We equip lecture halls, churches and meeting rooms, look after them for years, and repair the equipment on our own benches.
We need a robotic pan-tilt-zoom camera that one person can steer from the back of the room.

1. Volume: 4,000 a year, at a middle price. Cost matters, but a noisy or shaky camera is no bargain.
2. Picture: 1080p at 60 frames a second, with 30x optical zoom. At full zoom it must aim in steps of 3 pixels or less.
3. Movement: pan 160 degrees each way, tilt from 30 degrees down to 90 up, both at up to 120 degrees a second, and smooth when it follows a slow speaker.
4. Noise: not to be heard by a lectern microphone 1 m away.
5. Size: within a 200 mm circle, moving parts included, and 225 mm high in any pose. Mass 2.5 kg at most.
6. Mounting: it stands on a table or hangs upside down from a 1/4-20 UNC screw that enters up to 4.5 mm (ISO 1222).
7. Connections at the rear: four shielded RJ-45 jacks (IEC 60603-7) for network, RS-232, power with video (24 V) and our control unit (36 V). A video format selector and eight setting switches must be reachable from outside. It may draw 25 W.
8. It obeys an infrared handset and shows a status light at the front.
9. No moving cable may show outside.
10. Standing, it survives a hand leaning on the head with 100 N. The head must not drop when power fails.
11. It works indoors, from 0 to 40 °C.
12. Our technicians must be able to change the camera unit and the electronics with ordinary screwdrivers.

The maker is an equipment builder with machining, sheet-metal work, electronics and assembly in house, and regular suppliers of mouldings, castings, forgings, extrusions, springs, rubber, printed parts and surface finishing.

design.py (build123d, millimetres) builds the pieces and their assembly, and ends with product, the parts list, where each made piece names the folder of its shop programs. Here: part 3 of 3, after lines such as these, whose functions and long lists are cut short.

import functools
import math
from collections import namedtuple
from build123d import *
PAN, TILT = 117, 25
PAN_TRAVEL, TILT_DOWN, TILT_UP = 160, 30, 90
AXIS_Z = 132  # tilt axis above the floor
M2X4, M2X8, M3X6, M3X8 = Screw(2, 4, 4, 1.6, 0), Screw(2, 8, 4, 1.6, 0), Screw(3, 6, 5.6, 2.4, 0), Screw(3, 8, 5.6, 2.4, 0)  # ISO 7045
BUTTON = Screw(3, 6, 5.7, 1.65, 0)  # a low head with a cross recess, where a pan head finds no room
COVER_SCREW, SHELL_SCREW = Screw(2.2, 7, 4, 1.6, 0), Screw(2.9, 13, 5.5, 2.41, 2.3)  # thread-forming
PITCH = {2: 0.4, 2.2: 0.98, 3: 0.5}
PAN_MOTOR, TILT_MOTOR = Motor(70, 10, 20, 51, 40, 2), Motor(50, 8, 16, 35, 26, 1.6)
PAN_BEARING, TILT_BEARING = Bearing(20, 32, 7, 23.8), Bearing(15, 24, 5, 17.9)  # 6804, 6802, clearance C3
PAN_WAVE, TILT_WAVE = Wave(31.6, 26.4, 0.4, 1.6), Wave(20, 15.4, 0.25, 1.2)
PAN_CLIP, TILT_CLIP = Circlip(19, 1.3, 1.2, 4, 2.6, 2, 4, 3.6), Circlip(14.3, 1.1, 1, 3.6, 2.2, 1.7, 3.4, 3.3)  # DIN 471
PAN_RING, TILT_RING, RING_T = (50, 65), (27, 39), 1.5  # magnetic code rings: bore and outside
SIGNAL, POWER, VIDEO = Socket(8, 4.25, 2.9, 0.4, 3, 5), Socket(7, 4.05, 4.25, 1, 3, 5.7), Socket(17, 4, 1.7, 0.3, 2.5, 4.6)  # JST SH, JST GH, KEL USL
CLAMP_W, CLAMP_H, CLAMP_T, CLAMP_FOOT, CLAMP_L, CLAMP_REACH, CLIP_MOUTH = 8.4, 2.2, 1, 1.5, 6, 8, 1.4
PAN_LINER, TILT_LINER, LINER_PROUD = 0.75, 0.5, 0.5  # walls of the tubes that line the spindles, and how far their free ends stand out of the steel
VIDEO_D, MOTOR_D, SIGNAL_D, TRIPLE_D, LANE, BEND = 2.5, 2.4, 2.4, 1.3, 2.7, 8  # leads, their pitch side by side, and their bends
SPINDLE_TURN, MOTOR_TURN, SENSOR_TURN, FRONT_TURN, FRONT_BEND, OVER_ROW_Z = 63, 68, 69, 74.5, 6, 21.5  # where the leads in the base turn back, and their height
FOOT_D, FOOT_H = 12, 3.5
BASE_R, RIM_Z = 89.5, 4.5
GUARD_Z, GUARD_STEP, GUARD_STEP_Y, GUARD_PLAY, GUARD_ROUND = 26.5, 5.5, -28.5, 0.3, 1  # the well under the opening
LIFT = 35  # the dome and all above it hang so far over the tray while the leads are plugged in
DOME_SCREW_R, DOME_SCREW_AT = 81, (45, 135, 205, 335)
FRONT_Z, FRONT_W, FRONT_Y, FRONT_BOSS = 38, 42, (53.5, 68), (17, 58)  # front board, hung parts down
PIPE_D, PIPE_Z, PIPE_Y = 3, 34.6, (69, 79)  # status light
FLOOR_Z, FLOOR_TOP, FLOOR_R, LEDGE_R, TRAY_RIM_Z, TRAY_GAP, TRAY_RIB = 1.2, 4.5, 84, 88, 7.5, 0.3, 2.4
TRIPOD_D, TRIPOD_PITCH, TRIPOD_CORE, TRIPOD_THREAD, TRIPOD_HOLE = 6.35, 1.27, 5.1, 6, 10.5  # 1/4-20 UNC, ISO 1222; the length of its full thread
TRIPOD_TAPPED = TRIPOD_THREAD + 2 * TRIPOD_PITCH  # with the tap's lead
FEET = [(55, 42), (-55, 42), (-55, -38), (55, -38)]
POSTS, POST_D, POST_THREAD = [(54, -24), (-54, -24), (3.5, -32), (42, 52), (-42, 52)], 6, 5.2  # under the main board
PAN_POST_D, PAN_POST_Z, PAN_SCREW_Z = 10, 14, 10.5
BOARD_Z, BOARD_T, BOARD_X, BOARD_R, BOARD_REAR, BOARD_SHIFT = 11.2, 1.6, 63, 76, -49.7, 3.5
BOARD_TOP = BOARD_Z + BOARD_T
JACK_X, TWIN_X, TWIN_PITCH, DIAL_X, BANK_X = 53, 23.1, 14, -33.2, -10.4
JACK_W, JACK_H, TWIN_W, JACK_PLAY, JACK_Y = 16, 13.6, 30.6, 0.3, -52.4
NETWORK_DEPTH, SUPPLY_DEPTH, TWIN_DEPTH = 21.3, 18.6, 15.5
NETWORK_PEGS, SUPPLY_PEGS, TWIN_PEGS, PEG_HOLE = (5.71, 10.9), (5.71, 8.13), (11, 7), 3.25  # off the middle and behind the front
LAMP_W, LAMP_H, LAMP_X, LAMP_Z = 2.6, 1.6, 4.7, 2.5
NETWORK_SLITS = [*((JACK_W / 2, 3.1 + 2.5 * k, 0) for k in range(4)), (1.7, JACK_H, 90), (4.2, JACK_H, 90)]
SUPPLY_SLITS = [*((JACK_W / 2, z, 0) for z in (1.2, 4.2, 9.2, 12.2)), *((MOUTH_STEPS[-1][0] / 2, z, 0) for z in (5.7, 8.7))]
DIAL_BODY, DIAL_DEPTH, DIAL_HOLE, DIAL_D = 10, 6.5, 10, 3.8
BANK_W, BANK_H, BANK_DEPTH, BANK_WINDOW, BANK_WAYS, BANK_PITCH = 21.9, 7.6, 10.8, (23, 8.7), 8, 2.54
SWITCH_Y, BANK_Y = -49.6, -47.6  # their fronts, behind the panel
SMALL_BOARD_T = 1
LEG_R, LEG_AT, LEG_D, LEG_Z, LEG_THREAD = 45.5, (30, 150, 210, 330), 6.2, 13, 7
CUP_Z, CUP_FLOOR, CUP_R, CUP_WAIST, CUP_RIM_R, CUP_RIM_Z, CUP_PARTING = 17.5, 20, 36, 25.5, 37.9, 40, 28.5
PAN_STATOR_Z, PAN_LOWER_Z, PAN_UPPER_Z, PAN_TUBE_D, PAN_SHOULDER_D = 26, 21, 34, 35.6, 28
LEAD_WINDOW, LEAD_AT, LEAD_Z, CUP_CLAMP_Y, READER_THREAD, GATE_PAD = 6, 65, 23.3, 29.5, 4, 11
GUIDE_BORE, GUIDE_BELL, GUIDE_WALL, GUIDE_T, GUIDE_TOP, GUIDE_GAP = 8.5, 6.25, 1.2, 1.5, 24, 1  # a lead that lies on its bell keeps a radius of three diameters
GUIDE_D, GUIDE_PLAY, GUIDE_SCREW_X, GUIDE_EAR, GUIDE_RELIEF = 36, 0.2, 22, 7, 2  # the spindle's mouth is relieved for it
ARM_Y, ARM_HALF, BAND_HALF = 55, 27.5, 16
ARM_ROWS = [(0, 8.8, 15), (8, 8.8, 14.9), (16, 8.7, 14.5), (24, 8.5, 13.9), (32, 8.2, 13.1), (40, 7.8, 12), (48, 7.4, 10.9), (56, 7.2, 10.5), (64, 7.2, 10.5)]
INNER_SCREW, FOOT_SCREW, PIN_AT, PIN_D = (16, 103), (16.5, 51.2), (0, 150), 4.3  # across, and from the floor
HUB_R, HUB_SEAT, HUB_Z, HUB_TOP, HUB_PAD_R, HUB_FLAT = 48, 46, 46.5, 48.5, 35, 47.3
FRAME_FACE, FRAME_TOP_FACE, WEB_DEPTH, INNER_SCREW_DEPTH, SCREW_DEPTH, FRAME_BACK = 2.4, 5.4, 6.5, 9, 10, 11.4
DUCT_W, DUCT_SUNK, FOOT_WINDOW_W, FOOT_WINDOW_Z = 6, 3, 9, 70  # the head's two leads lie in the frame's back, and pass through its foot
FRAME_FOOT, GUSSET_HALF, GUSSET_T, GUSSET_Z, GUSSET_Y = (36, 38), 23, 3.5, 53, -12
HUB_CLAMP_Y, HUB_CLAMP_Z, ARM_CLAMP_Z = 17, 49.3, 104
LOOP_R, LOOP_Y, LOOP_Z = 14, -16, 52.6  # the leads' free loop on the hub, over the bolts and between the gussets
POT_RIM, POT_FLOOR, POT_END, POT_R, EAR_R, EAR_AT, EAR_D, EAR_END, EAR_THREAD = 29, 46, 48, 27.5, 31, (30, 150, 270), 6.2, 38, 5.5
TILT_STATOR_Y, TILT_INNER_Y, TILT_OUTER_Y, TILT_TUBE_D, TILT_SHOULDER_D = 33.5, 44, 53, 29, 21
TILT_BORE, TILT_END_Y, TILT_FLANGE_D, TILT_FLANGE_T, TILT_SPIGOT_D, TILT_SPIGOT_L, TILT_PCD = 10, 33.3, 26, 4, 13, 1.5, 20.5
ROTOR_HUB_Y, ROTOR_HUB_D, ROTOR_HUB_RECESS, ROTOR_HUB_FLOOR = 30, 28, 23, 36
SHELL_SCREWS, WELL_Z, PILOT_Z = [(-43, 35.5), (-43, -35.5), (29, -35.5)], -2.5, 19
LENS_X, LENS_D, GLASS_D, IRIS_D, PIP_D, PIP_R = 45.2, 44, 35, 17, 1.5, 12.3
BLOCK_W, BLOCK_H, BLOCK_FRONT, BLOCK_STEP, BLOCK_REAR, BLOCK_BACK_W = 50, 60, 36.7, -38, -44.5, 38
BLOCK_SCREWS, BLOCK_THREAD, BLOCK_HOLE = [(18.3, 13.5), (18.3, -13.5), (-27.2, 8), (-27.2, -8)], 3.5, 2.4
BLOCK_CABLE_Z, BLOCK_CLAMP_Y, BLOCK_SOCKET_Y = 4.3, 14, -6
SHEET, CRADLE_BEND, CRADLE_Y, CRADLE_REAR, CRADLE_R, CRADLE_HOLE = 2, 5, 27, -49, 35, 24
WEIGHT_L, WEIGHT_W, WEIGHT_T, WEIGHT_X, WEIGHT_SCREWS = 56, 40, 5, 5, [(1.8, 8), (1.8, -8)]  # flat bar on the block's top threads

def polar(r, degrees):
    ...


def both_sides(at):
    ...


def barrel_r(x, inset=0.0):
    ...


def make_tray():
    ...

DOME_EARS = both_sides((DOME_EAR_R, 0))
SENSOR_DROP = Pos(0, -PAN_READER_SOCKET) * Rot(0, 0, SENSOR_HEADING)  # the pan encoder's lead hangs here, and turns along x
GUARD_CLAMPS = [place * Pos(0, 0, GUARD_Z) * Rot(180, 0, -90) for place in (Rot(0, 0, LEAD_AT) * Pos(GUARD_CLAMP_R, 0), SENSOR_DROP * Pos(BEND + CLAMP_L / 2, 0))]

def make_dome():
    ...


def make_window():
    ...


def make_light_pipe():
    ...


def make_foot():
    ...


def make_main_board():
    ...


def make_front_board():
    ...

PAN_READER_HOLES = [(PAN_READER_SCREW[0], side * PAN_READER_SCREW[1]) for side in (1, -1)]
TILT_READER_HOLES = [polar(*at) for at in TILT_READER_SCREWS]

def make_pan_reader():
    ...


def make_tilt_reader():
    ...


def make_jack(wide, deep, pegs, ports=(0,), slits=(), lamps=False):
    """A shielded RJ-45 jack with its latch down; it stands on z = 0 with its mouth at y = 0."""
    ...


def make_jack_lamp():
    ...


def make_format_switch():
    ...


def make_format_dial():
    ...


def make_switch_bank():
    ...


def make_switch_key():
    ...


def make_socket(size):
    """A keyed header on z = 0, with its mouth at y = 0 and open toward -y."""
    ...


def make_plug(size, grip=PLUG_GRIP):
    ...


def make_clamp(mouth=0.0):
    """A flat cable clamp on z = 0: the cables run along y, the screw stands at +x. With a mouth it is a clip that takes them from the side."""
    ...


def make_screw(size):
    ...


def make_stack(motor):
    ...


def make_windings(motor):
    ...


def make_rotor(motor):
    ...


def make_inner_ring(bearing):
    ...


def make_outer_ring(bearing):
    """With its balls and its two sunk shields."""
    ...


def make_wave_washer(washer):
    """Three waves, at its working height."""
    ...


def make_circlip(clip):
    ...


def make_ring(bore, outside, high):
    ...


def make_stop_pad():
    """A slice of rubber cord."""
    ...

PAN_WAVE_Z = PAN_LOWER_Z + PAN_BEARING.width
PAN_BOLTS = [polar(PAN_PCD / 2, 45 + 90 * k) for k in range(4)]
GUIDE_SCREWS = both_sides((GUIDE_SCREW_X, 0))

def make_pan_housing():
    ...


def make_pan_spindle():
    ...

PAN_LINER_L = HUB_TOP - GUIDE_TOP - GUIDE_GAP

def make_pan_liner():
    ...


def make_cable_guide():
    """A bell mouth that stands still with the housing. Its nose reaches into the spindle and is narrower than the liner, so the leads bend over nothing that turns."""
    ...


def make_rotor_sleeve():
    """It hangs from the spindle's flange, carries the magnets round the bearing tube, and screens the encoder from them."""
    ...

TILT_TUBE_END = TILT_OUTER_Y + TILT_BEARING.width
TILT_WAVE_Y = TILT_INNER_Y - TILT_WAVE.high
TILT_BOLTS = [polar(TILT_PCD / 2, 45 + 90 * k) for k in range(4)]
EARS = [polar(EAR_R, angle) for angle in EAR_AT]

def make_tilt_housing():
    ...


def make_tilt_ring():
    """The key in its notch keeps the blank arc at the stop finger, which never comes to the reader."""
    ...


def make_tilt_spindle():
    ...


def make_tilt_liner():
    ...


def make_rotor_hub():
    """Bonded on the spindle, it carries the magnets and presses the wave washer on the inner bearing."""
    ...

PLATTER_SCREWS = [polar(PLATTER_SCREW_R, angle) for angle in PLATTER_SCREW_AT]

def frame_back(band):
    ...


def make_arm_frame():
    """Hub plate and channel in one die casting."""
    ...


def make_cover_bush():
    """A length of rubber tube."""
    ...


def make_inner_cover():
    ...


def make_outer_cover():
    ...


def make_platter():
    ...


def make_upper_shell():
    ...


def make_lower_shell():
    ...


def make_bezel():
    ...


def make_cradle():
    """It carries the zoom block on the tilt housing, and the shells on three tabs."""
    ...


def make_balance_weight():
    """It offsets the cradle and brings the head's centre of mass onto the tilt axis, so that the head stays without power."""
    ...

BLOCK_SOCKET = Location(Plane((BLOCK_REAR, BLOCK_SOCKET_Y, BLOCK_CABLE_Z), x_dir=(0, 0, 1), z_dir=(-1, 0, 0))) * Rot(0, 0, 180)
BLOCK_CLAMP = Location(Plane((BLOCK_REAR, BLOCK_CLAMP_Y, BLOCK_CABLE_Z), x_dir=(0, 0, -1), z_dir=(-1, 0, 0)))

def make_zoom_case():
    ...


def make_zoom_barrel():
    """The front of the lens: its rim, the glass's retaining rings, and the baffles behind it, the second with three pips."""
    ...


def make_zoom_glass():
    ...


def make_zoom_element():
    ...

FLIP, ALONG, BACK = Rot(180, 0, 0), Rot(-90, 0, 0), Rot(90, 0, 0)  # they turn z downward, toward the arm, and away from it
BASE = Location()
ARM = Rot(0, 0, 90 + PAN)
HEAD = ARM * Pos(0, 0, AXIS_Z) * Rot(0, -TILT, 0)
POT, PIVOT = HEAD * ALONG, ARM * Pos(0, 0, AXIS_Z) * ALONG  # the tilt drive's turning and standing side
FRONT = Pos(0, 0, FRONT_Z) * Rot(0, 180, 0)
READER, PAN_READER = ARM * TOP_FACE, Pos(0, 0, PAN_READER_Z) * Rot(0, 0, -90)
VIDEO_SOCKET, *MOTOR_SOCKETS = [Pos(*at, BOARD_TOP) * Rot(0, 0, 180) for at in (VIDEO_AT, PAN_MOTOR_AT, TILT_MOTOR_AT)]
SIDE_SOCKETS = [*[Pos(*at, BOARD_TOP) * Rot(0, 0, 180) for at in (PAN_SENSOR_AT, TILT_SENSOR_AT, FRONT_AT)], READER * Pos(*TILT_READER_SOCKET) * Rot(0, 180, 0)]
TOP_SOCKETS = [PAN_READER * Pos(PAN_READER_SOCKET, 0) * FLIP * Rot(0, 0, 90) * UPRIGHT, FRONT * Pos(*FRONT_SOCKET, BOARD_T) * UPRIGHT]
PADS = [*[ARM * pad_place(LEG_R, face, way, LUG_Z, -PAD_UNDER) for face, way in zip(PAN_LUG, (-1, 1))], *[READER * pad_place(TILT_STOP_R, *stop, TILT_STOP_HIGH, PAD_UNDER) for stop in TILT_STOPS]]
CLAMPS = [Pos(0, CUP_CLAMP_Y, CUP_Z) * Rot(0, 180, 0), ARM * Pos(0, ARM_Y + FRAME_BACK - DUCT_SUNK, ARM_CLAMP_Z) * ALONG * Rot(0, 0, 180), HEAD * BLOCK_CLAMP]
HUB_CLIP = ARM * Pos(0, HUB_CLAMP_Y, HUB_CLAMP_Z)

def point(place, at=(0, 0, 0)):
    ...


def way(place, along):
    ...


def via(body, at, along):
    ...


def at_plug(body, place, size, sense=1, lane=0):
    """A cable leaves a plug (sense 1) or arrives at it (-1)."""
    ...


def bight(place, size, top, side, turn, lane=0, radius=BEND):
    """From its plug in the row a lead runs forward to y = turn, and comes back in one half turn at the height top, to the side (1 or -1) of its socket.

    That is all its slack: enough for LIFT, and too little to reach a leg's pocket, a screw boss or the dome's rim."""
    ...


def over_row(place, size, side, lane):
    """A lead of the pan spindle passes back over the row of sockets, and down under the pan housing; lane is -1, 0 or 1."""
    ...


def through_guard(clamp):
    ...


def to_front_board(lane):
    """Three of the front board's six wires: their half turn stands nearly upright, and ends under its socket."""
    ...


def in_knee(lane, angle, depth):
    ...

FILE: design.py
def through_pan(lane):
    """From the clamp under the pan housing round the cable guide's bell and up the spindle, round the free loop and into the clip on the hub; lane is -1, 0 or 1.

    In the spindle the three leads lie close round the axis, untwisted when the camera faces front."""
    low, dip, high, across = CUP_Z - CLAMP_H / 2, (BOARD_TOP + CUP_Z - GUIDE_T) / 2, HUB_CLAMP_Z + CLAMP_H / 2, lane * LANE
    close = LANE / math.sqrt(3)
    (x, y), facing_front = polar(close, 270 + 120 * lane), polar(close, 180 + 120 * lane)
    bends = [(polar(BEND + close, -30), -30), ((LOOP_R, LOOP_Y), -90), ((0, LOOP_Y - LOOP_R), 180), ((-LOOP_R, LOOP_Y), 90), ((-LOOP_R, -7), 90), ((-LOOP_R / 2, 3.5), 23)]
    return [*[via("base", (across, CUP_CLAMP_Y + end * CLAMP_L / 2, low), (0, -1, 0)) for end in (1, -1)],
            *[via("base", (across, at, dip), (0, -1, 0)) for at in (GUIDE_D / 2 - 0.5, y + BEND)], via("base", (x, y, dip + BEND), (0, 0, 1)), via("arm", (*facing_front, LOOP_Z - BEND), (0, 0, 1)),
            *[via("arm", Vector(*at, LOOP_Z) + Vector(polar(across, heading - 90)), (*polar(1, heading), 0)) for at, heading in bends],
            *[via("arm", (across, HUB_CLAMP_Y + end * CLAMP_L / 2, high), (0, 1, 0)) for end in (-1, 1)]]


def through_tilt(lane):
    """Through the frame's foot, up its duct and through the arm's clamp, free to twist in the spindle, and round the block into the head's clamp; lane is -1 or 1."""
    in_duct = lambda band: frame_back(band) - DUCT_SUNK + VIDEO_D / 2 + 0.2
    across, clamp, behind, off = lane * LANE / 2, ARM_Y + FRAME_BACK - DUCT_SUNK + VIDEO_D / 2, ARM_Y + SCREW_DEPTH + 0.4, 2
    beside, back, z = (BLOCK_W / 2 + POT_RIM) / 2, BLOCK_REAR - VIDEO_D / 2, BLOCK_CABLE_Z - across
    return [*[in_knee(across * (2 if angle > 40 else 1), angle, in_duct(band)) for angle, _, band in ARM_ROWS[-2:0:-2]],
            *[via("arm", (across, clamp, ARM_CLAMP_Z + end * CLAMP_L / 2), (0, 0, 1)) for end in (-1, 1)],
            via("arm", (across, behind, AXIS_Z + off - BEND), (0, 0, 1)), via("arm", (across, behind - BEND, AXIS_Z + off), (0, -1, 0)),
            via("head", (off, beside + BEND, -across), (0, -1, 0)), via("head", (off - BEND, beside, -across), (-1, 0, 0)),
            via("head", (-CRADLE_HOLE, beside, z), (-1, 0, 0)), via("head", (back + BEND, beside, z), (-1, 0, 0)),
            via("head", (back, beside - BEND, z), (0, -1, 0)), via("head", (back, BLOCK_CLAMP_Y - CLAMP_L / 2, z), (0, -1, 0))]

def back_to_windings():
    """Past the head's clamp the tilt motor's lead lies still: it turns on the block's back and runs in above the video lead and its own incoming run."""
    back, y, z, beside, r = BLOCK_REAR - VIDEO_D / 2, BLOCK_CLAMP_Y - 1.5 * CLAMP_L, BLOCK_CABLE_Z + LANE / 2, (BLOCK_W / 2 + POT_RIM) / 2, 3 * MOTOR_D
    return [*[via("head", (back, y - r * s, z + r - r * c), (0, -c, s)) for c, s in (polar(1, angle) for angle in (0, 90, 180, 225))],
            via("head", (back + 0.3, BLOCK_BACK_W / 2, z + 4.4), (0.35, 1, -0.4)), via("head", (-CRADLE_R, beside, z + LANE), (1, 0, 0)),
            via("head", (-CRADLE_HOLE - 4, beside, z + LANE), (1, 0, 0)), via("head", (-20, POT_RIM + 0.5, z + LANE), (3, 2, 0))]


def copies(name, *numbers):
    return [f"{name}-{n}" for n in numbers]


def put(names, place=BASE, along=(0, 0, 1), travel=40):
    return {"put": names if isinstance(names, list) else [names], "from": way(place, along), "travel": travel}


def bearing(name, n):
    return [f"{name} bearing inner ring-{n}", f"{name} bearing outer ring-{n}"]


def made(folder, material, finish):
    return {"folder": folder, "material": material, "finish": finish}


def bought(name, material, finish, grams, **more):
    return {"bought": name, "material": material, "finish": finish, "grams": grams, **more}


def thread(d, pitch, start, end):
    return {"male": False, "d": d, "pitch": pitch, "from": list(start), "to": list(end)}


if __name__ == "__main__":
    m2x4, m2x8, m3x6, m3x8, button = make_screw(M2X4), make_screw(M2X8), make_screw(M3X6), make_screw(M3X8), make_screw(BUTTON)
    cover_screw, shell_screw = make_screw(COVER_SCREW), make_screw(SHELL_SCREW)
    foot, clamp, pad, key, lamp = make_foot(), make_clamp(), make_stop_pad(), make_switch_key(), make_jack_lamp()
    signal_socket, signal_plug, motor_socket, motor_plug, video_plug = make_socket(SIGNAL), make_plug(SIGNAL), make_socket(POWER), make_plug(POWER), make_plug(VIDEO)
    pan_inner, pan_outer, tilt_inner, tilt_outer = make_inner_ring(PAN_BEARING), make_outer_ring(PAN_BEARING), make_inner_ring(TILT_BEARING), make_outer_ring(TILT_BEARING)
    key_places = [Pos(BANK_X + (k - (BANK_WAYS - 1) / 2) * BANK_PITCH, BANK_Y + 1.5, BOARD_TOP + BANK_H - 1.8) for k in range(BANK_WAYS)]

    assembly = Compound(children=[
        BASE * make_tray(),  # Tray-1
        BASE * make_dome(),  # Dome-1
        BASE * make_window(),  # Window-1
        Pos(0, 0, PIPE_Z) * make_light_pipe(),  # Light pipe-1
        *[Pos(x, y, FOOT_H) * foot for x, y in FEET],  # Foot
        Pos(0, 0, BOARD_Z) * make_main_board(),  # Main board-1
        FRONT * make_front_board(),  # Front board-1
        Pos(-JACK_X, JACK_Y, BOARD_TOP) * make_jack(JACK_W, NETWORK_DEPTH, NETWORK_PEGS, slits=NETWORK_SLITS, lamps=True),  # Network jack-1
        Pos(-JACK_X - LAMP_X, JACK_Y, BOARD_TOP + LAMP_Z) * lamp,  # Link lamp-1
        Pos(-JACK_X + LAMP_X, JACK_Y, BOARD_TOP + LAMP_Z) * lamp,  # Traffic lamp-1
        Pos(TWIN_X, JACK_Y, BOARD_TOP) * make_jack(TWIN_W, TWIN_DEPTH, TWIN_PEGS, (-TWIN_PITCH / 2, TWIN_PITCH / 2)),  # Twin jack-1
        Pos(JACK_X, JACK_Y, BOARD_TOP) * make_jack(JACK_W, SUPPLY_DEPTH, SUPPLY_PEGS, slits=SUPPLY_SLITS),  # Supply jack-1
        Pos(DIAL_X, SWITCH_Y, BOARD_TOP) * make_format_switch(),  # Format switch-1
        Pos(DIAL_X, SWITCH_Y, BOARD_TOP + DIAL_BODY / 2) * make_format_dial(),  # Format dial-1
        Pos(BANK_X, BANK_Y, BOARD_TOP) * make_switch_bank(),  # Switch bank-1
        *[place * key for place in key_places],  # Switch key
        VIDEO_SOCKET * make_socket(VIDEO),  # Video socket-1
        *[place * video_plug for place in (VIDEO_SOCKET, HEAD * BLOCK_SOCKET)],  # Video plug
        *[place * motor_socket for place in MOTOR_SOCKETS],  # Motor socket
        *[place * motor_plug for place in MOTOR_SOCKETS],  # Motor plug
        *[place * signal_socket for place in SIDE_SOCKETS],  # Side socket
        *[place * signal_socket for place in TOP_SOCKETS],  # Top socket
        *[place * signal_plug for place in SIDE_SOCKETS + TOP_SOCKETS],  # Signal plug
        *[place * clamp for place in CLAMPS + GUARD_CLAMPS],  # Cable clamp
        HUB_CLIP * make_clamp(CLIP_MOUTH),  # Cable clip-1

        BASE * make_pan_housing(),  # Pan housing-1
        Pos(0, 0, PAN_STATOR_Z) * make_stack(PAN_MOTOR),  # Pan stator-1
        Pos(0, 0, PAN_STATOR_Z) * make_windings(PAN_MOTOR),  # Pan windings-1
        ARM * Pos(0, 0, PAN_STATOR_Z) * make_rotor(PAN_MOTOR),  # Pan rotor-1
        *[ARM * Pos(0, 0, z) * pan_inner for z in (PAN_UPPER_Z, PAN_LOWER_Z)],  # Pan bearing inner ring
        *[Pos(0, 0, z) * pan_outer for z in (PAN_UPPER_Z, PAN_LOWER_Z)],  # Pan bearing outer ring
        Pos(0, 0, PAN_WAVE_Z) * make_wave_washer(PAN_WAVE),  # Pan wave washer-1
        ARM * make_pan_spindle(),  # Pan spindle-1
        ARM * Pos(0, 0, HUB_TOP - PAN_LINER_L) * make_pan_liner(),  # Pan cable liner-1
        BASE * make_cable_guide(),  # Cable guide-1
        ARM * make_rotor_sleeve(),  # Rotor sleeve-1
        ARM * Pos(0, 0, PAN_LOWER_Z - PAN_CLIP.t) * make_circlip(PAN_CLIP),  # Pan circlip-1
        ARM * Pos(0, 0, HUB_SEAT - RING_T) * make_ring(*PAN_RING, RING_T),  # Pan code ring-1
        PAN_READER * make_pan_reader(),  # Pan encoder board-1

        ARM * make_arm_frame(),  # Arm frame-1
        ARM * make_inner_cover(),  # Inner arm cover-1
        ARM * make_outer_cover(),  # Outer arm cover-1
        ARM * make_platter(),  # Platter-1
        READER * make_tilt_reader(),  # Tilt encoder board-1
        *[place * pad for place in PADS],  # Stop pad
        ARM * Pos(PIN_AT[0], ARM_Y + FRAME_TOP_FACE, PIN_AT[1]) * ALONG * make_cover_bush(),  # Cover bush-1

        POT * make_tilt_housing(),  # Tilt housing-1
        POT * Pos(0, 0, TILT_STATOR_Y) * make_stack(TILT_MOTOR),  # Tilt stator-1
        POT * Pos(0, 0, TILT_STATOR_Y) * make_windings(TILT_MOTOR),  # Tilt windings-1
        PIVOT * Pos(0, 0, TILT_STATOR_Y) * make_rotor(TILT_MOTOR),  # Tilt rotor-1
        *[PIVOT * Pos(0, 0, y) * tilt_inner for y in (TILT_OUTER_Y, TILT_INNER_Y)],  # Tilt bearing inner ring
        *[POT * Pos(0, 0, y) * tilt_outer for y in (TILT_OUTER_Y, TILT_INNER_Y)],  # Tilt bearing outer ring
        PIVOT * Pos(0, 0, TILT_WAVE_Y) * make_wave_washer(TILT_WAVE),  # Tilt wave washer-1
        PIVOT * make_tilt_spindle(),  # Tilt spindle-1
        PIVOT * Pos(0, 0, TILT_END_Y - LINER_PROUD) * make_tilt_liner(),  # Tilt cable liner-1
        PIVOT * make_rotor_hub(),  # Rotor hub-1
        PIVOT * Pos(0, 0, ROTOR_HUB_FLOOR - TILT_CLIP.t) * make_circlip(TILT_CLIP),  # Tilt circlip-1
        POT * Pos(0, 0, TILT_TUBE_END - RING_T) * make_tilt_ring(),  # Tilt code ring-1

        HEAD * make_cradle(),  # Cradle-1
        HEAD * Pos(0, 0, BLOCK_H / 2) * make_balance_weight(),  # Balance weight-1
        HEAD * make_zoom_case(),  # Zoom block-1
        HEAD * make_zoom_barrel(),  # Zoom barrel-1
        HEAD * make_zoom_glass(),  # Zoom front glass-1
        HEAD * make_zoom_element(),  # Zoom inner glass-1
        HEAD * make_upper_shell(),  # Upper shell-1
        HEAD * make_lower_shell(),  # Lower shell-1
        HEAD * make_bezel(),  # Bezel-1

        *[Pos(x, y, BOARD_TOP) * m3x6 for x, y in POSTS],  # Screw M3x6
        *[ARM * Pos(x, y, HUB_TOP) * m3x6 for x, y in PAN_BOLTS],  # Screw M3x6
        *[Pos(*polar(LEG_R, angle), PAN_SCREW_Z) * FLIP * m3x8 for angle in LEG_AT],  # Screw M3x8
        *[Pos(x, y, GUARD_Z) * FLIP * m3x8 for x, y in DOME_EARS],  # Screw M3x8
        *[PIVOT * Pos(x, y, ARM_Y + SCREW_DEPTH) * button for x, y in TILT_BOLTS],  # Button screw M3x6
        *[POT * Pos(x, y, CRADLE_Y) * FLIP * button for x, y in EARS],  # Button screw M3x6
        *[place * Pos(CLAMP_REACH, 0, CLAMP_FOOT) * m2x4 for place in (*CLAMPS, HUB_CLIP)],  # Screw M2x4
        *[PAN_READER * Pos(x, y, SMALL_BOARD_T) * m2x4 for x, y in PAN_READER_HOLES],  # Screw M2x4
        *[READER * Pos(x, y, SMALL_BOARD_T) * m2x4 for x, y in TILT_READER_HOLES],  # Screw M2x4
        *[HEAD * Pos(x, y, -BLOCK_H / 2 - SHEET) * FLIP * m2x4 for x, y in BLOCK_SCREWS],  # Screw M2x4
        *[Pos(x, y, CUP_Z - GUIDE_T) * FLIP * m2x4 for x, y in GUIDE_SCREWS],  # Screw M2x4
        *[HEAD * Pos(x, y, BLOCK_H / 2 + WEIGHT_T) * m2x8 for x, y in WEIGHT_SCREWS],  # Screw M2x8
        *[Pos(*polar(DOME_SCREW_R, angle), RIM_Z) * FLIP * shell_screw for angle in DOME_SCREW_AT],  # Shell screw
        *[HEAD * Pos(x, y, WELL_Z) * FLIP * shell_screw for x, y in SHELL_SCREWS],  # Shell screw
        *[FRONT * Pos(x, y, BOARD_T) * cover_screw for x, y in both_sides(FRONT_BOSS)],  # Cover screw
        *[ARM * Pos(x, ARM_Y + INNER_SCREW_DEPTH, z) * ALONG * cover_screw for x, z in both_sides(INNER_SCREW)],  # Cover screw
        *[ARM * Pos(x, FRAME_FOOT[0], z) * BACK * cover_screw for x, z in both_sides(FOOT_SCREW)],  # Cover screw
        *[ARM * Pos(x, y, HUB_Z) * FLIP * cover_screw for x, y in PLATTER_SCREWS],  # Cover screw
        *[place * Pos(CLAMP_REACH, 0, CLAMP_FOOT) * cover_screw for place in GUARD_CLAMPS],  # Cover screw
    ])

    PLASTIC, PAINT, STEEL = "#4a4c54 plastic", "#3f424b paint", "free-cutting steel 11SMnPb30"
    PAN_UNIT, TILT_UNIT = "frameless torque motor 70 x 10, bore 40, 24 ohm, 0.52 N m/A", "frameless torque motor 50 x 8, bore 26, 24 ohm, 0.36 N m/A"
    ZOOM = "30x zoom camera block 4.3 to 129 mm, 1080p60, 12 V 5 W"
    NETWORK, FORMAT, BANK = "RJ-45 jack, shielded, with magnetics and two lamps", "rotary code switch, 16 positions, right angle", "DIP switch, 8 ways, piano keys"
    DOWNWARD, OUTWARD, INWARD = (0, 0, -1), (0, 1, 0), (0, -1, 0)
    TAKEN = ["Network jack-1", "Twin jack-1", "Supply jack-1", "Format switch-1", "Switch bank-1", "Video socket-1", *copies("Motor socket", 1, 2), *copies("Side socket", 1, 2, 3)]
    KEYS = copies("Switch key", *range(1, BANK_WAYS + 1))
    LENS = ["Zoom block-1", "Zoom barrel-1", "Zoom front glass-1", "Zoom inner glass-1"]

    product = {
        "name": "Single-arm robotic pan-tilt-zoom camera, 30x",
        "yearly": 4000,
        "pieces": {
            "Tray": {**made("tray", "zinc", PAINT), "threads": [thread(TRIPOD_D, TRIPOD_PITCH, (0, 0, FLOOR_Z), (0, 0, FLOOR_Z + TRIPOD_TAPPED))]},
            "Dome": made("dome", "PC-ABS", PLASTIC),
            "Window": made("window", "PC", "#15101a plastic"),  # a grade that passes infrared
            "Main board": made("main_board", "FR4", "green"),
            "Front board": made("front_board", "FR4", "green"),
            "Pan housing": made("pan_housing", "aluminium A380", "aluminium"),
            "Pan spindle": made("pan_spindle", STEEL, "blackened steel"),
            "Pan cable liner": made("pan_cable_liner", "PA6", "white plastic"),
            "Cable guide": made("cable_guide", "acetal (POM)", "white plastic"),
            "Tilt cable liner": made("tilt_cable_liner", "PA6", "white plastic"),
            "Rotor sleeve": made("rotor_sleeve", STEEL, "blackened steel"),
            "Pan encoder board": made("pan_encoder_board", "FR4", "green"),
            "Stop pad": made("stop_pad", "rubber NBR", "black rubber"),
            "Cover bush": made("cover_bush", "rubber NBR", "black rubber"),
            "Arm frame": made("arm_frame", "aluminium A380", "aluminium"),
            "Inner arm cover": made("inner_arm_cover", "PC-ABS", PLASTIC),
            "Outer arm cover": made("outer_arm_cover", "PC-ABS", PLASTIC),
            "Platter": made("platter", "PC-ABS", PLASTIC),
            "Tilt encoder board": made("tilt_encoder_board", "FR4", "green"),
            "Tilt housing": made("tilt_housing", "aluminium A380", "aluminium"),
            "Tilt spindle": made("tilt_spindle", STEEL, "blackened steel"),
            "Rotor hub": made("rotor_hub", STEEL, "blackened steel"),
            "Cradle": made("cradle", "structural steel S355", "zinc steel"),
            "Balance weight": made("balance_weight", "mild steel S235", "zinc steel"),
            "Upper shell": made("upper_shell", "PC-ABS", PLASTIC),
            "Lower shell": made("lower_shell", "PC-ABS", PLASTIC),
            "Bezel": made("bezel", "PC-ABS", PLASTIC),

            "Zoom block": bought(ZOOM, "steel", "zinc steel", 225, threads=[
                *[thread(2, PITCH[2], (x, y, -BLOCK_H / 2), (x, y, BLOCK_THREAD - BLOCK_H / 2)) for x, y in BLOCK_SCREWS],
                *[thread(2, PITCH[2], (x, y, BLOCK_H / 2), (x, y, BLOCK_H / 2 - BLOCK_THREAD)) for x, y in WEIGHT_SCREWS],
                thread(2, PITCH[2], point(BLOCK_CLAMP, (CLAMP_REACH, 0, 0)), point(BLOCK_CLAMP, (CLAMP_REACH, 0, -4)))]),
            "Zoom barrel": bought(ZOOM, "PC", "black plastic", 22),
            "Zoom front glass": bought(ZOOM, "glass", "clear", 11),
            "Zoom inner glass": bought(ZOOM, "glass", "#10162e plastic", 2),
            # Both motors are stock frames, wound to order for 12 V.
            "Pan stator": bought(PAN_UNIT, "laminated silicon steel", "steel", 89.2),
            "Pan windings": bought(PAN_UNIT, "copper, potted", "copper", 102.9),
            "Pan rotor": bought(PAN_UNIT, "steel ring with neodymium magnets", "nickel", 71.6),
            "Tilt stator": bought(TILT_UNIT, "laminated silicon steel", "steel", 39.6),
            "Tilt windings": bought(TILT_UNIT, "copper, potted", "copper", 43),
            "Tilt rotor": bought(TILT_UNIT, "steel ring with neodymium magnets", "nickel", 32.5),
            "Pan bearing inner ring": {"bought": "BEARING 6804"},
            "Pan bearing outer ring": {"bought": "BEARING 6804"},
            "Tilt bearing inner ring": {"bought": "BEARING 6802"},
            "Tilt bearing outer ring": {"bought": "BEARING 6802"},
            "Pan wave washer": bought("wave spring washer for bearing 6201, 31.6 x 26.4 x 0.4, 50 N", "spring steel", "bright steel", 0.744, flexible=True),
            "Tilt wave washer": bought("wave spring washer for shaft 15, 20 x 15.4 x 0.25, 35 N", "spring steel", "bright steel", 0.25, flexible=True),
            "Pan circlip": bought("shaft circlip DIN 471 20 x 1.2, groove 19 x 1.3", "spring steel", "blackened spring steel", 1.308),
            "Tilt circlip": bought("shaft circlip DIN 471 15 x 1, groove 14.3 x 1.1", "spring steel", "blackened spring steel", 0.718),
            # Code rings for the iC-MU150: the pan's is its stock size, the tilt's is magnetised to order over an arc, located by its notch.
            "Pan code ring": bought("magnetic code ring 65 x 50 x 1.5, two nonius tracks, 64 and 63 pole pairs", "ferrite on stainless steel", "#55585c paint", 11),
            "Tilt code ring": bought("magnetic code ring 39 x 27 x 1.5, two nonius tracks, 32 and 31 pole pairs over 300 degrees, key notch 3.2 in the middle of the blank", "ferrite on stainless steel", "#8d9396 paint", 4),
            "Network jack": bought(NETWORK, "PBT-GF30", "nickel", 5.5, inside="black plastic"),
            "Link lamp": bought(NETWORK, "PC", "#6fa58c plastic", 0.02),
            "Traffic lamp": bought(NETWORK, "PC", "#b5a845 plastic", 0.02),
            "Twin jack": bought("RJ-45 jack, shielded, two ports", "PBT-GF30", "nickel", 7, inside="black plastic"),
            "Supply jack": bought("RJ-45 jack, shielded", "PBT-GF30", "nickel", 4, inside="black plastic"),
            "Format switch": bought(FORMAT, "PBT-GF30", "black plastic", 1),
            "Format dial": bought(FORMAT, "PA6", "#ece6cf plastic", 0.04),
            "Switch bank": bought(BANK, "PBT-GF30", "black plastic", 2.2),
            "Switch key": bought(BANK, "PA6", "white plastic", 0.01),
            "Video socket": bought("micro-coaxial socket KEL USL00-30L, 30 ways at 0.4", "PA6", "nickel", 0.15, inside="black plastic"),
            "Video plug": bought("micro-coaxial plug KEL USL20-30SS, 30 ways at 0.4, AWG 42", "PBT-GF30", "nickel", 0.15),
            "Motor socket": bought("socket JST SM03B-GHS, 3 ways, 1 A", "PA6", "white plastic", 0.15),
            "Motor plug": bought("plug JST GHR-03V, 3 ways, 1 A", "PBT-GF30", "white plastic", 0.08),
            "Side socket": bought("socket JST SM06B-SRSS, 6 ways", "PA6", "#e8e2d0 plastic", 0.12),
            "Top socket": bought("socket JST BM06B-SRSS, 6 ways", "PA6", "#e8e2d0 plastic", 0.12),
            "Signal plug": bought("plug JST SHR-06V, 6 ways", "PBT-GF30", "white plastic", 0.08),
            "Cable clamp": bought("nylon flat cable clamp 8.4 x 2.2, M2", "PA6", "black plastic", 0.14),
            "Cable clip": bought("nylon flat cable clip 8.4 x 2.2, open at one side, M2", "PA6", "black plastic", 0.13),
            "Light pipe": bought("light pipe 3 x 10", "PC", "clear", 0.08),
            "Foot": {"bought": "FOOT 12x3.5"},
            # The metric screws carry a locking patch on their threads
            "Screw M2x4": {"bought": "ISO7045 M2x4"},
            "Screw M2x8": {"bought": "ISO7045 M2x8"},
            "Screw M3x6": {"bought": "ISO7045 M3x6"},
            "Screw M3x8": {"bought": "ISO7045 M3x8"},
            "Button screw M3x6": bought("low-head machine screw M3 x 6, cross recess, head 5.7 x 1.65", "steel", "zinc steel", 0.58, threads=[
                {**thread(BUTTON.d, PITCH[BUTTON.d], (0, 0, 0), (0, 0, -BUTTON.length)), "male": True}]),
            "Shell screw": {"bought": "TAPPING 2.9x13"},
            "Cover screw": bought("thread-forming screw for plastics PT K22 x 7, pan head", "steel", "zinc steel", 0.3, threads=[
                {**thread(COVER_SCREW.d, -PITCH[COVER_SCREW.d], (0, 0, 0), (0, 0, -COVER_SCREW.length)), "male": True}]),
        },
        "bodies": {
            "base": ["Tray-1"],
            "arm": ["Arm frame-1", "Inner arm cover-1", "Outer arm cover-1", "Platter-1", "Pan spindle-1", "Pan cable liner-1", "Rotor sleeve-1", "Pan rotor-1", "Pan circlip-1", "Pan code ring-1",
                    *copies("Pan bearing inner ring", 1, 2), "Tilt spindle-1", "Tilt cable liner-1", "Rotor hub-1", "Tilt rotor-1", "Tilt wave washer-1", "Tilt circlip-1", *copies("Tilt bearing inner ring", 1, 2),
                    "Tilt encoder board-1", "Side socket-4", "Signal plug-4", *copies("Stop pad", 1, 2, 3, 4), "Cover bush-1", "Cable clamp-2", "Cable clip-1", *copies("Screw M2x4", 2, 4, 7, 8),
                    *copies("Screw M3x6", 6, 7, 8, 9), *copies("Button screw M3x6", 1, 2, 3, 4), *copies("Cover screw", *range(3, 10))],
            "head": ["Tilt housing-1", "Tilt stator-1", "Tilt windings-1", *copies("Tilt bearing outer ring", 1, 2), "Tilt code ring-1", "Cradle-1", "Balance weight-1", *LENS,
                     "Video plug-2", "Cable clamp-3", "Upper shell-1", "Lower shell-1", "Bezel-1", *copies("Screw M2x4", 3, 9, 10, 11, 12), *copies("Screw M2x8", 1, 2),
                     *copies("Button screw M3x6", 5, 6, 7), *copies("Shell screw", 5, 6, 7)],
        },
        "joins": [
            ["Window-1", "Dome-1", "glue"], ["Light pipe-1", "Window-1", "glue"], *[[name, "Tray-1", "glue"] for name in copies("Foot", 1, 2, 3, 4)],
            *[[name, "Main board-1", "solder"] for name in TAKEN],
            ["Side socket-4", "Tilt encoder board-1", "solder"], ["Top socket-1", "Pan encoder board-1", "solder"], ["Top socket-2", "Front board-1", "solder"],
            ["Video plug-1", "Video socket-1", "press"], ["Video plug-2", "Zoom block-1", "press"], *[[f"Motor plug-{n}", f"Motor socket-{n}", "press"] for n in (1, 2)],
            *[[f"Signal plug-{n + 1}", name, "press"] for n, name in enumerate(copies("Side socket", 1, 2, 3, 4) + copies("Top socket", 1, 2))],
            ["Pan stator-1", "Pan housing-1", "glue"], ["Pan rotor-1", "Rotor sleeve-1", "glue"], ["Rotor sleeve-1", "Pan spindle-1", "glue"],
            ["Pan bearing outer ring-1", "Pan housing-1", "press"], *[[name, "Pan spindle-1", "glue"] for name in copies("Pan bearing inner ring", 1, 2)],
            ["Pan circlip-1", "Pan spindle-1", "snap"], ["Pan code ring-1", "Arm frame-1", "glue"],
            ["Tilt stator-1", "Tilt housing-1", "glue"], ["Tilt rotor-1", "Rotor hub-1", "glue"], ["Rotor hub-1", "Tilt spindle-1", "glue"],
            *[[name, "Tilt housing-1", "press"] for name in copies("Tilt bearing outer ring", 1, 2)], *[[name, "Tilt spindle-1", "glue"] for name in copies("Tilt bearing inner ring", 1, 2)],
            ["Tilt circlip-1", "Tilt spindle-1", "snap"], ["Tilt code ring-1", "Tilt housing-1", "glue"],
            ["Pan cable liner-1", "Pan spindle-1", "glue"], ["Tilt cable liner-1", "Tilt spindle-1", "glue"],
            *[[name, "Arm frame-1", "glue"] for name in [*copies("Stop pad", 1, 2, 3, 4), "Cover bush-1"]],
            # The cover's spigot is a push fit in the rubber, and pulls out by hand once the two screws at its foot are out
            ["Outer arm cover-1", "Cover bush-1", "press"],
        ],
        "joints": [
            {"name": "pan", "type": "hinge", "on": "base", "moves": "arm", "at": [0, 0, PAN_UPPER_Z], "axis": [0, 0, 1], "range": [-PAN_TRAVEL - PAN, PAN_TRAVEL - PAN]},
            {"name": "tilt", "type": "hinge", "on": "arm", "moves": "head", "at": point(PIVOT, (0, 0, TILT_OUTER_Y)), "axis": way(ARM, INWARD), "range": [-TILT_DOWN - TILT, TILT_UP - TILT]},
        ],
        # Direct drives; 12 V on 24 ohm gives 0.5 A at the peak, 0.3 A is rated, at 0.52 and 0.36 N m/A.
        "drives": [
            {"joint": "pan", "by": ["Pan stator-1", "Pan rotor-1"], "rated": 0.15, "peak": 0.26, "speed": 120, "brake": False},
            {"joint": "tilt", "by": ["Tilt rotor-1", "Tilt stator-1"], "rated": 0.11, "peak": 0.18, "speed": 120, "brake": False},
        ],
        # The zoom block is all that the head carries, and it is drawn with its mass: there is no further payload.
        "tools": [{"on": "Zoom barrel-1", "at": point(HEAD, (LENS_X, 0, 0)), "payload_kg": 0}],
        # Rails, all on the main board: 24 V from the twin jack or 36 V from the supply jack, each through a 1.5 A fuse and a diode, 22 W at the peak;
        #   12 V 3.5 A (TPS54360) for the zoom block and the motor bridges; 5 V 2 A (AP63205) for the encoders, front board and video drivers; 3.3 V 2 A (AP63203) for the logic.
        #   Resettable fuses guard the thin leads: F3 holds 0.75 A on the zoom block's 12 V (0.42 A on five AWG 42 cores), F4 holds 0.5 A on the 5 V of cables 3, 5, 6 and 7.
        # Zoom block: 12 V, serial control and digital video on the 30-way micro-coaxial bundle (cable 1), through both spindles.
        # Its four LVDS lanes go to a 175 MHz 7:1 receiver (U10) and a 205 MHz triple video converter (U11), both on the clock's rising edge: 720p, 1080i and 1080p up to 60 frames, 148.5 MHz.
        # Tilt motor: MOSFET bridge Q7 to Q12 (3.6 A), cable 2, through both spindles. Tilt encoder: iC-MU150 on SPI, cable 3, through the pan spindle.
        # Pan motor: MOSFET bridge Q1 to Q6 (3.6 A), cable 4. Pan encoder: iC-MU150 on SPI, cable 5. Infrared receiver and status lamp: cables 6 and 7, three wires each.
        # The camera has no brake, fan or stop button: the controller's watchdog and a shunt in each bridge shut the motors off.
        "cables": [
            {"d": VIDEO_D, "finish": "black rubber", "through": [
                *over_row(VIDEO_SOCKET, VIDEO, -1, 1), *through_pan(1), *through_tilt(1), at_plug("head", HEAD * BLOCK_SOCKET, VIDEO, -1)]},
            {"d": MOTOR_D, "finish": "red rubber", "through": [*over_row(MOTOR_SOCKETS[1], POWER, 1, -1), *through_pan(-1), *through_tilt(-1), *back_to_windings()]},
            {"d": SIGNAL_D, "finish": "grey rubber", "through": [
                *over_row(SIDE_SOCKETS[1], SIGNAL, 1, 0), *through_pan(0),
                in_knee(0, 56, 3.5), in_knee(7, 32, 3.5), in_knee(11, 0, 4.9), via("arm", (12.4, ARM_Y + 5.7, 108), (2, 1, 6)), at_plug("arm", SIDE_SOCKETS[3], SIGNAL, -1)]},
            {"d": MOTOR_D, "finish": "red rubber", "through": [
                *bight(MOTOR_SOCKETS[0], POWER, GUARD_Z - CLAMP_H / 2, -1, MOTOR_TURN), *through_guard(GUARD_CLAMPS[0]),
                via("base", (*polar(PAN_MOTOR.od / 2 - PAN_MOTOR.rim, LEAD_AT), LEAD_Z), (*polar(-1, LEAD_AT), 0))]},
            {"d": SIGNAL_D, "finish": "grey rubber", "through": [
                *bight(SIDE_SOCKETS[0], SIGNAL, GUARD_Z - CLAMP_H / 2, 1, SENSOR_TURN), *through_guard(GUARD_CLAMPS[1]),
                via("base", point(SENSOR_DROP, (0, 0, GUARD_Z - CLAMP_H / 2 + BEND)), (0, 0, 1)), at_plug("base", TOP_SOCKETS[0], SIGNAL, -1)]},
            *[{"d": TRIPLE_D, "finish": finish, "through": to_front_board(lane)} for finish, lane in (("grey rubber", 1.5), ("black rubber", -1.5))],
        ],
        # The steps name the plugs, not their leads; every plug passes the spindles whole, the flat video plug lengthwise.
        # Cables 1 and 2 go through the tilt spindle before the head's clamp is shut, and cable 3 is laid in the frame before the inner cover goes on.
        # Once the head is bolted on, cables 1 and 2 are laid in the frame's open duct, and all three in the hub's clip and down the pan spindle; then the other two clamps are shut.
        # The dome is slipped over the pan housing from below and screwed to its ears, and cables 4 and 5 are clamped under the well's floor.
        # With this one rigid unit held LIFT over the tray, the six plugs go into the row at the front; as it comes down, each lead folds into its one half turn.
        "order": [
            {"group": "pan rotor", "steps": [{"put": ["Pan spindle-1"]}, put("Pan cable liner-1"), put("Rotor sleeve-1", along=DOWNWARD), put("Pan rotor-1", along=DOWNWARD)]},
            {"group": "pan encoder", "steps": [{"put": ["Pan encoder board-1"]}, put("Top socket-1", along=DOWNWARD), put("Signal plug-5", along=DOWNWARD)]},
            {"group": "pan drive", "steps": [
                {"put": ["Pan housing-1"]}, put(["Pan stator-1", "Pan windings-1"]), put(bearing("Pan", 1)), put("Pan wave washer-1", along=DOWNWARD), put(bearing("Pan", 2), along=DOWNWARD),
                put("@pan rotor"), put("Pan circlip-1", along=DOWNWARD), put("@pan encoder"), put(copies("Screw M2x4", 5, 6)),
                put("Cable guide-1", along=DOWNWARD), put(copies("Screw M2x4", 13, 14), along=DOWNWARD)]},
            {"group": "tilt rotor", "steps": [{"put": ["Rotor hub-1"]}, put("Tilt rotor-1", ARM, OUTWARD)]},
            {"group": "chin", "steps": [{"put": ["Lower shell-1"]}, put("Bezel-1", HEAD, travel=60)]},

            {"group": "head", "steps": [
                {"put": ["Tilt housing-1"]}, put(["Tilt stator-1", "Tilt windings-1"], ARM, INWARD), put("Tilt code ring-1", ARM, OUTWARD), put(bearing("Tilt", 1), ARM, OUTWARD),
                put(bearing("Tilt", 2), ARM, INWARD), put("Tilt spindle-1", ARM, OUTWARD), put("Tilt cable liner-1", ARM, OUTWARD), put("Tilt wave washer-1", ARM, INWARD),
                put("@tilt rotor", ARM, INWARD), put("Tilt circlip-1", ARM, INWARD), put("Cradle-1", ARM, INWARD), put(copies("Button screw M3x6", 5, 6, 7), ARM, INWARD, 70),
                put(LENS, HEAD, travel=80), put(copies("Screw M2x4", 9, 10, 11, 12), HEAD, DOWNWARD), {"put": ["Video plug-2"], "path": [[5 * v for v in way(ARM, OUTWARD)], [30 * v for v in way(HEAD, (-1, 0, 0))]]},
                put("Cable clamp-3", HEAD, (-1, 0, 0)), put("Screw M2x4-3", HEAD, (-1, 0, 0)), put("Balance weight-1", HEAD), put(copies("Screw M2x8", 1, 2), HEAD),
                put("@chin", HEAD, DOWNWARD, 90), put("Upper shell-1", HEAD, travel=60), put(copies("Shell screw", 5, 6, 7), HEAD, DOWNWARD, 60)]},
            {"group": "tilt encoder", "steps": [{"put": ["Tilt encoder board-1"]}, put("Side socket-4", ARM, OUTWARD), put("Signal plug-4", along=DOWNWARD)]},
            {"group": "dome", "steps": [
                {"put": ["Dome-1"]}, put("Window-1", along=OUTWARD), put("Light pipe-1", along=OUTWARD), put("Front board-1", along=DOWNWARD, travel=50),
                put("Top socket-2", along=DOWNWARD), put(copies("Cover screw", 1, 2), along=DOWNWARD), put("Signal plug-6", along=DOWNWARD)]},
            {"group": "upper", "steps": [
                {"put": ["Arm frame-1"]}, put("Pan code ring-1", along=DOWNWARD), *[put(f"Stop pad-{n + 1}", place, travel=10) for n, place in enumerate(PADS[:2])],
                *[{"put": [f"Stop pad-{n + 3}"], "path": [way(place, (0, 0, 1)), [20 * v for v in way(ARM, INWARD)]]} for n, place in enumerate(PADS[2:])],
                put("Cover bush-1", ARM, INWARD), put("@tilt encoder", ARM, INWARD),
                put(copies("Screw M2x4", 7, 8), ARM, INWARD), put("@pan drive", along=DOWNWARD), put(copies("Screw M3x6", 6, 7, 8, 9)),
                {"put": ["Inner arm cover-1"], "path": [[8 * v for v in way(ARM, INWARD)], [60 * v for v in way(ARM, (0, -1, 0.4))]]}, put(copies("Cover screw", 3, 4), ARM, OUTWARD),
                put("Cable clip-1"), put("Screw M2x4-4"), put("@head", ARM, INWARD, 120), put(copies("Button screw M3x6", 1, 2, 3, 4), ARM, OUTWARD),
                put("Cable clamp-2", ARM, OUTWARD), put("Screw M2x4-2", ARM, OUTWARD), put("Cable clamp-1", along=DOWNWARD), put("Screw M2x4-1", along=DOWNWARD),
                put("Outer arm cover-1", ARM, OUTWARD, 50), put(copies("Cover screw", 5, 6), ARM, INWARD, 90),
                {"put": ["Platter-1"], "path": [[0, 0, 8], [100 * v for v in way(ARM, INWARD)]]}, put(copies("Cover screw", 7, 8, 9), along=DOWNWARD, travel=50),
                put("@dome", along=DOWNWARD, travel=60), put(copies("Screw M3x8", 5, 6), along=DOWNWARD),
                put(copies("Cable clamp", 4, 5), along=DOWNWARD), put(copies("Cover screw", 10, 11), along=DOWNWARD)]},
            {"group": "main board", "steps": [
                {"put": ["Main board-1"]}, put(["Network jack-1", "Link lamp-1", "Traffic lamp-1"]), put(["Format switch-1", "Format dial-1"]), put(["Switch bank-1", *KEYS]),
                put(["Twin jack-1", "Supply jack-1", "Video socket-1", *copies("Motor socket", 1, 2), *copies("Side socket", 1, 2, 3)])]},
            {"put": ["Tray-1"]},
            {"put": ["@main board"], "path": [[0, BOARD_SHIFT, 0], [0, 0, 40]]}, put(copies("Screw M3x6", 1, 2, 3, 4, 5)),
            *[{"put": [name], "path": [[8 * v for v in way(place, INWARD)], [0, 0, 30]]} for name, place in zip(
                ["Video plug-1", *copies("Motor plug", 1, 2), *copies("Signal plug", 1, 2, 3)], [VIDEO_SOCKET, *MOTOR_SOCKETS, *SIDE_SOCKETS])],
            put("@upper", travel=LIFT), put(copies("Screw M3x8", 1, 2, 3, 4), along=DOWNWARD), put(copies("Shell screw", 1, 2, 3, 4), along=DOWNWARD),
            put(copies("Foot", 1, 2, 3, 4), along=DOWNWARD),
        ],
        "show": [
            {"move": {"pan": -PAN, "tilt": -TILT}, "seconds": 1.2}, {"move": {"pan": -120 - PAN, "tilt": TILT_UP - TILT}, "seconds": 1.2},
            {"move": {"pan": -PAN_TRAVEL - PAN, "tilt": -TILT_DOWN - TILT}, "seconds": 1.2}, {"move": {"pan": 0, "tilt": 0}, "seconds": 2.6},
        ],
        "spec": {"size": [179, 172, None], "grams": 2300, "volts": 24, "watts": 18, "mates": [["Tray-1", "1/4-20"]],
                 "loads": [{"on": "Upper shell-1", "newtons": 100, "way": DOWNWARD, "at": point(HEAD, (0, 0, barrel_r(0)))}]},  # a hand leaning on the head
    }
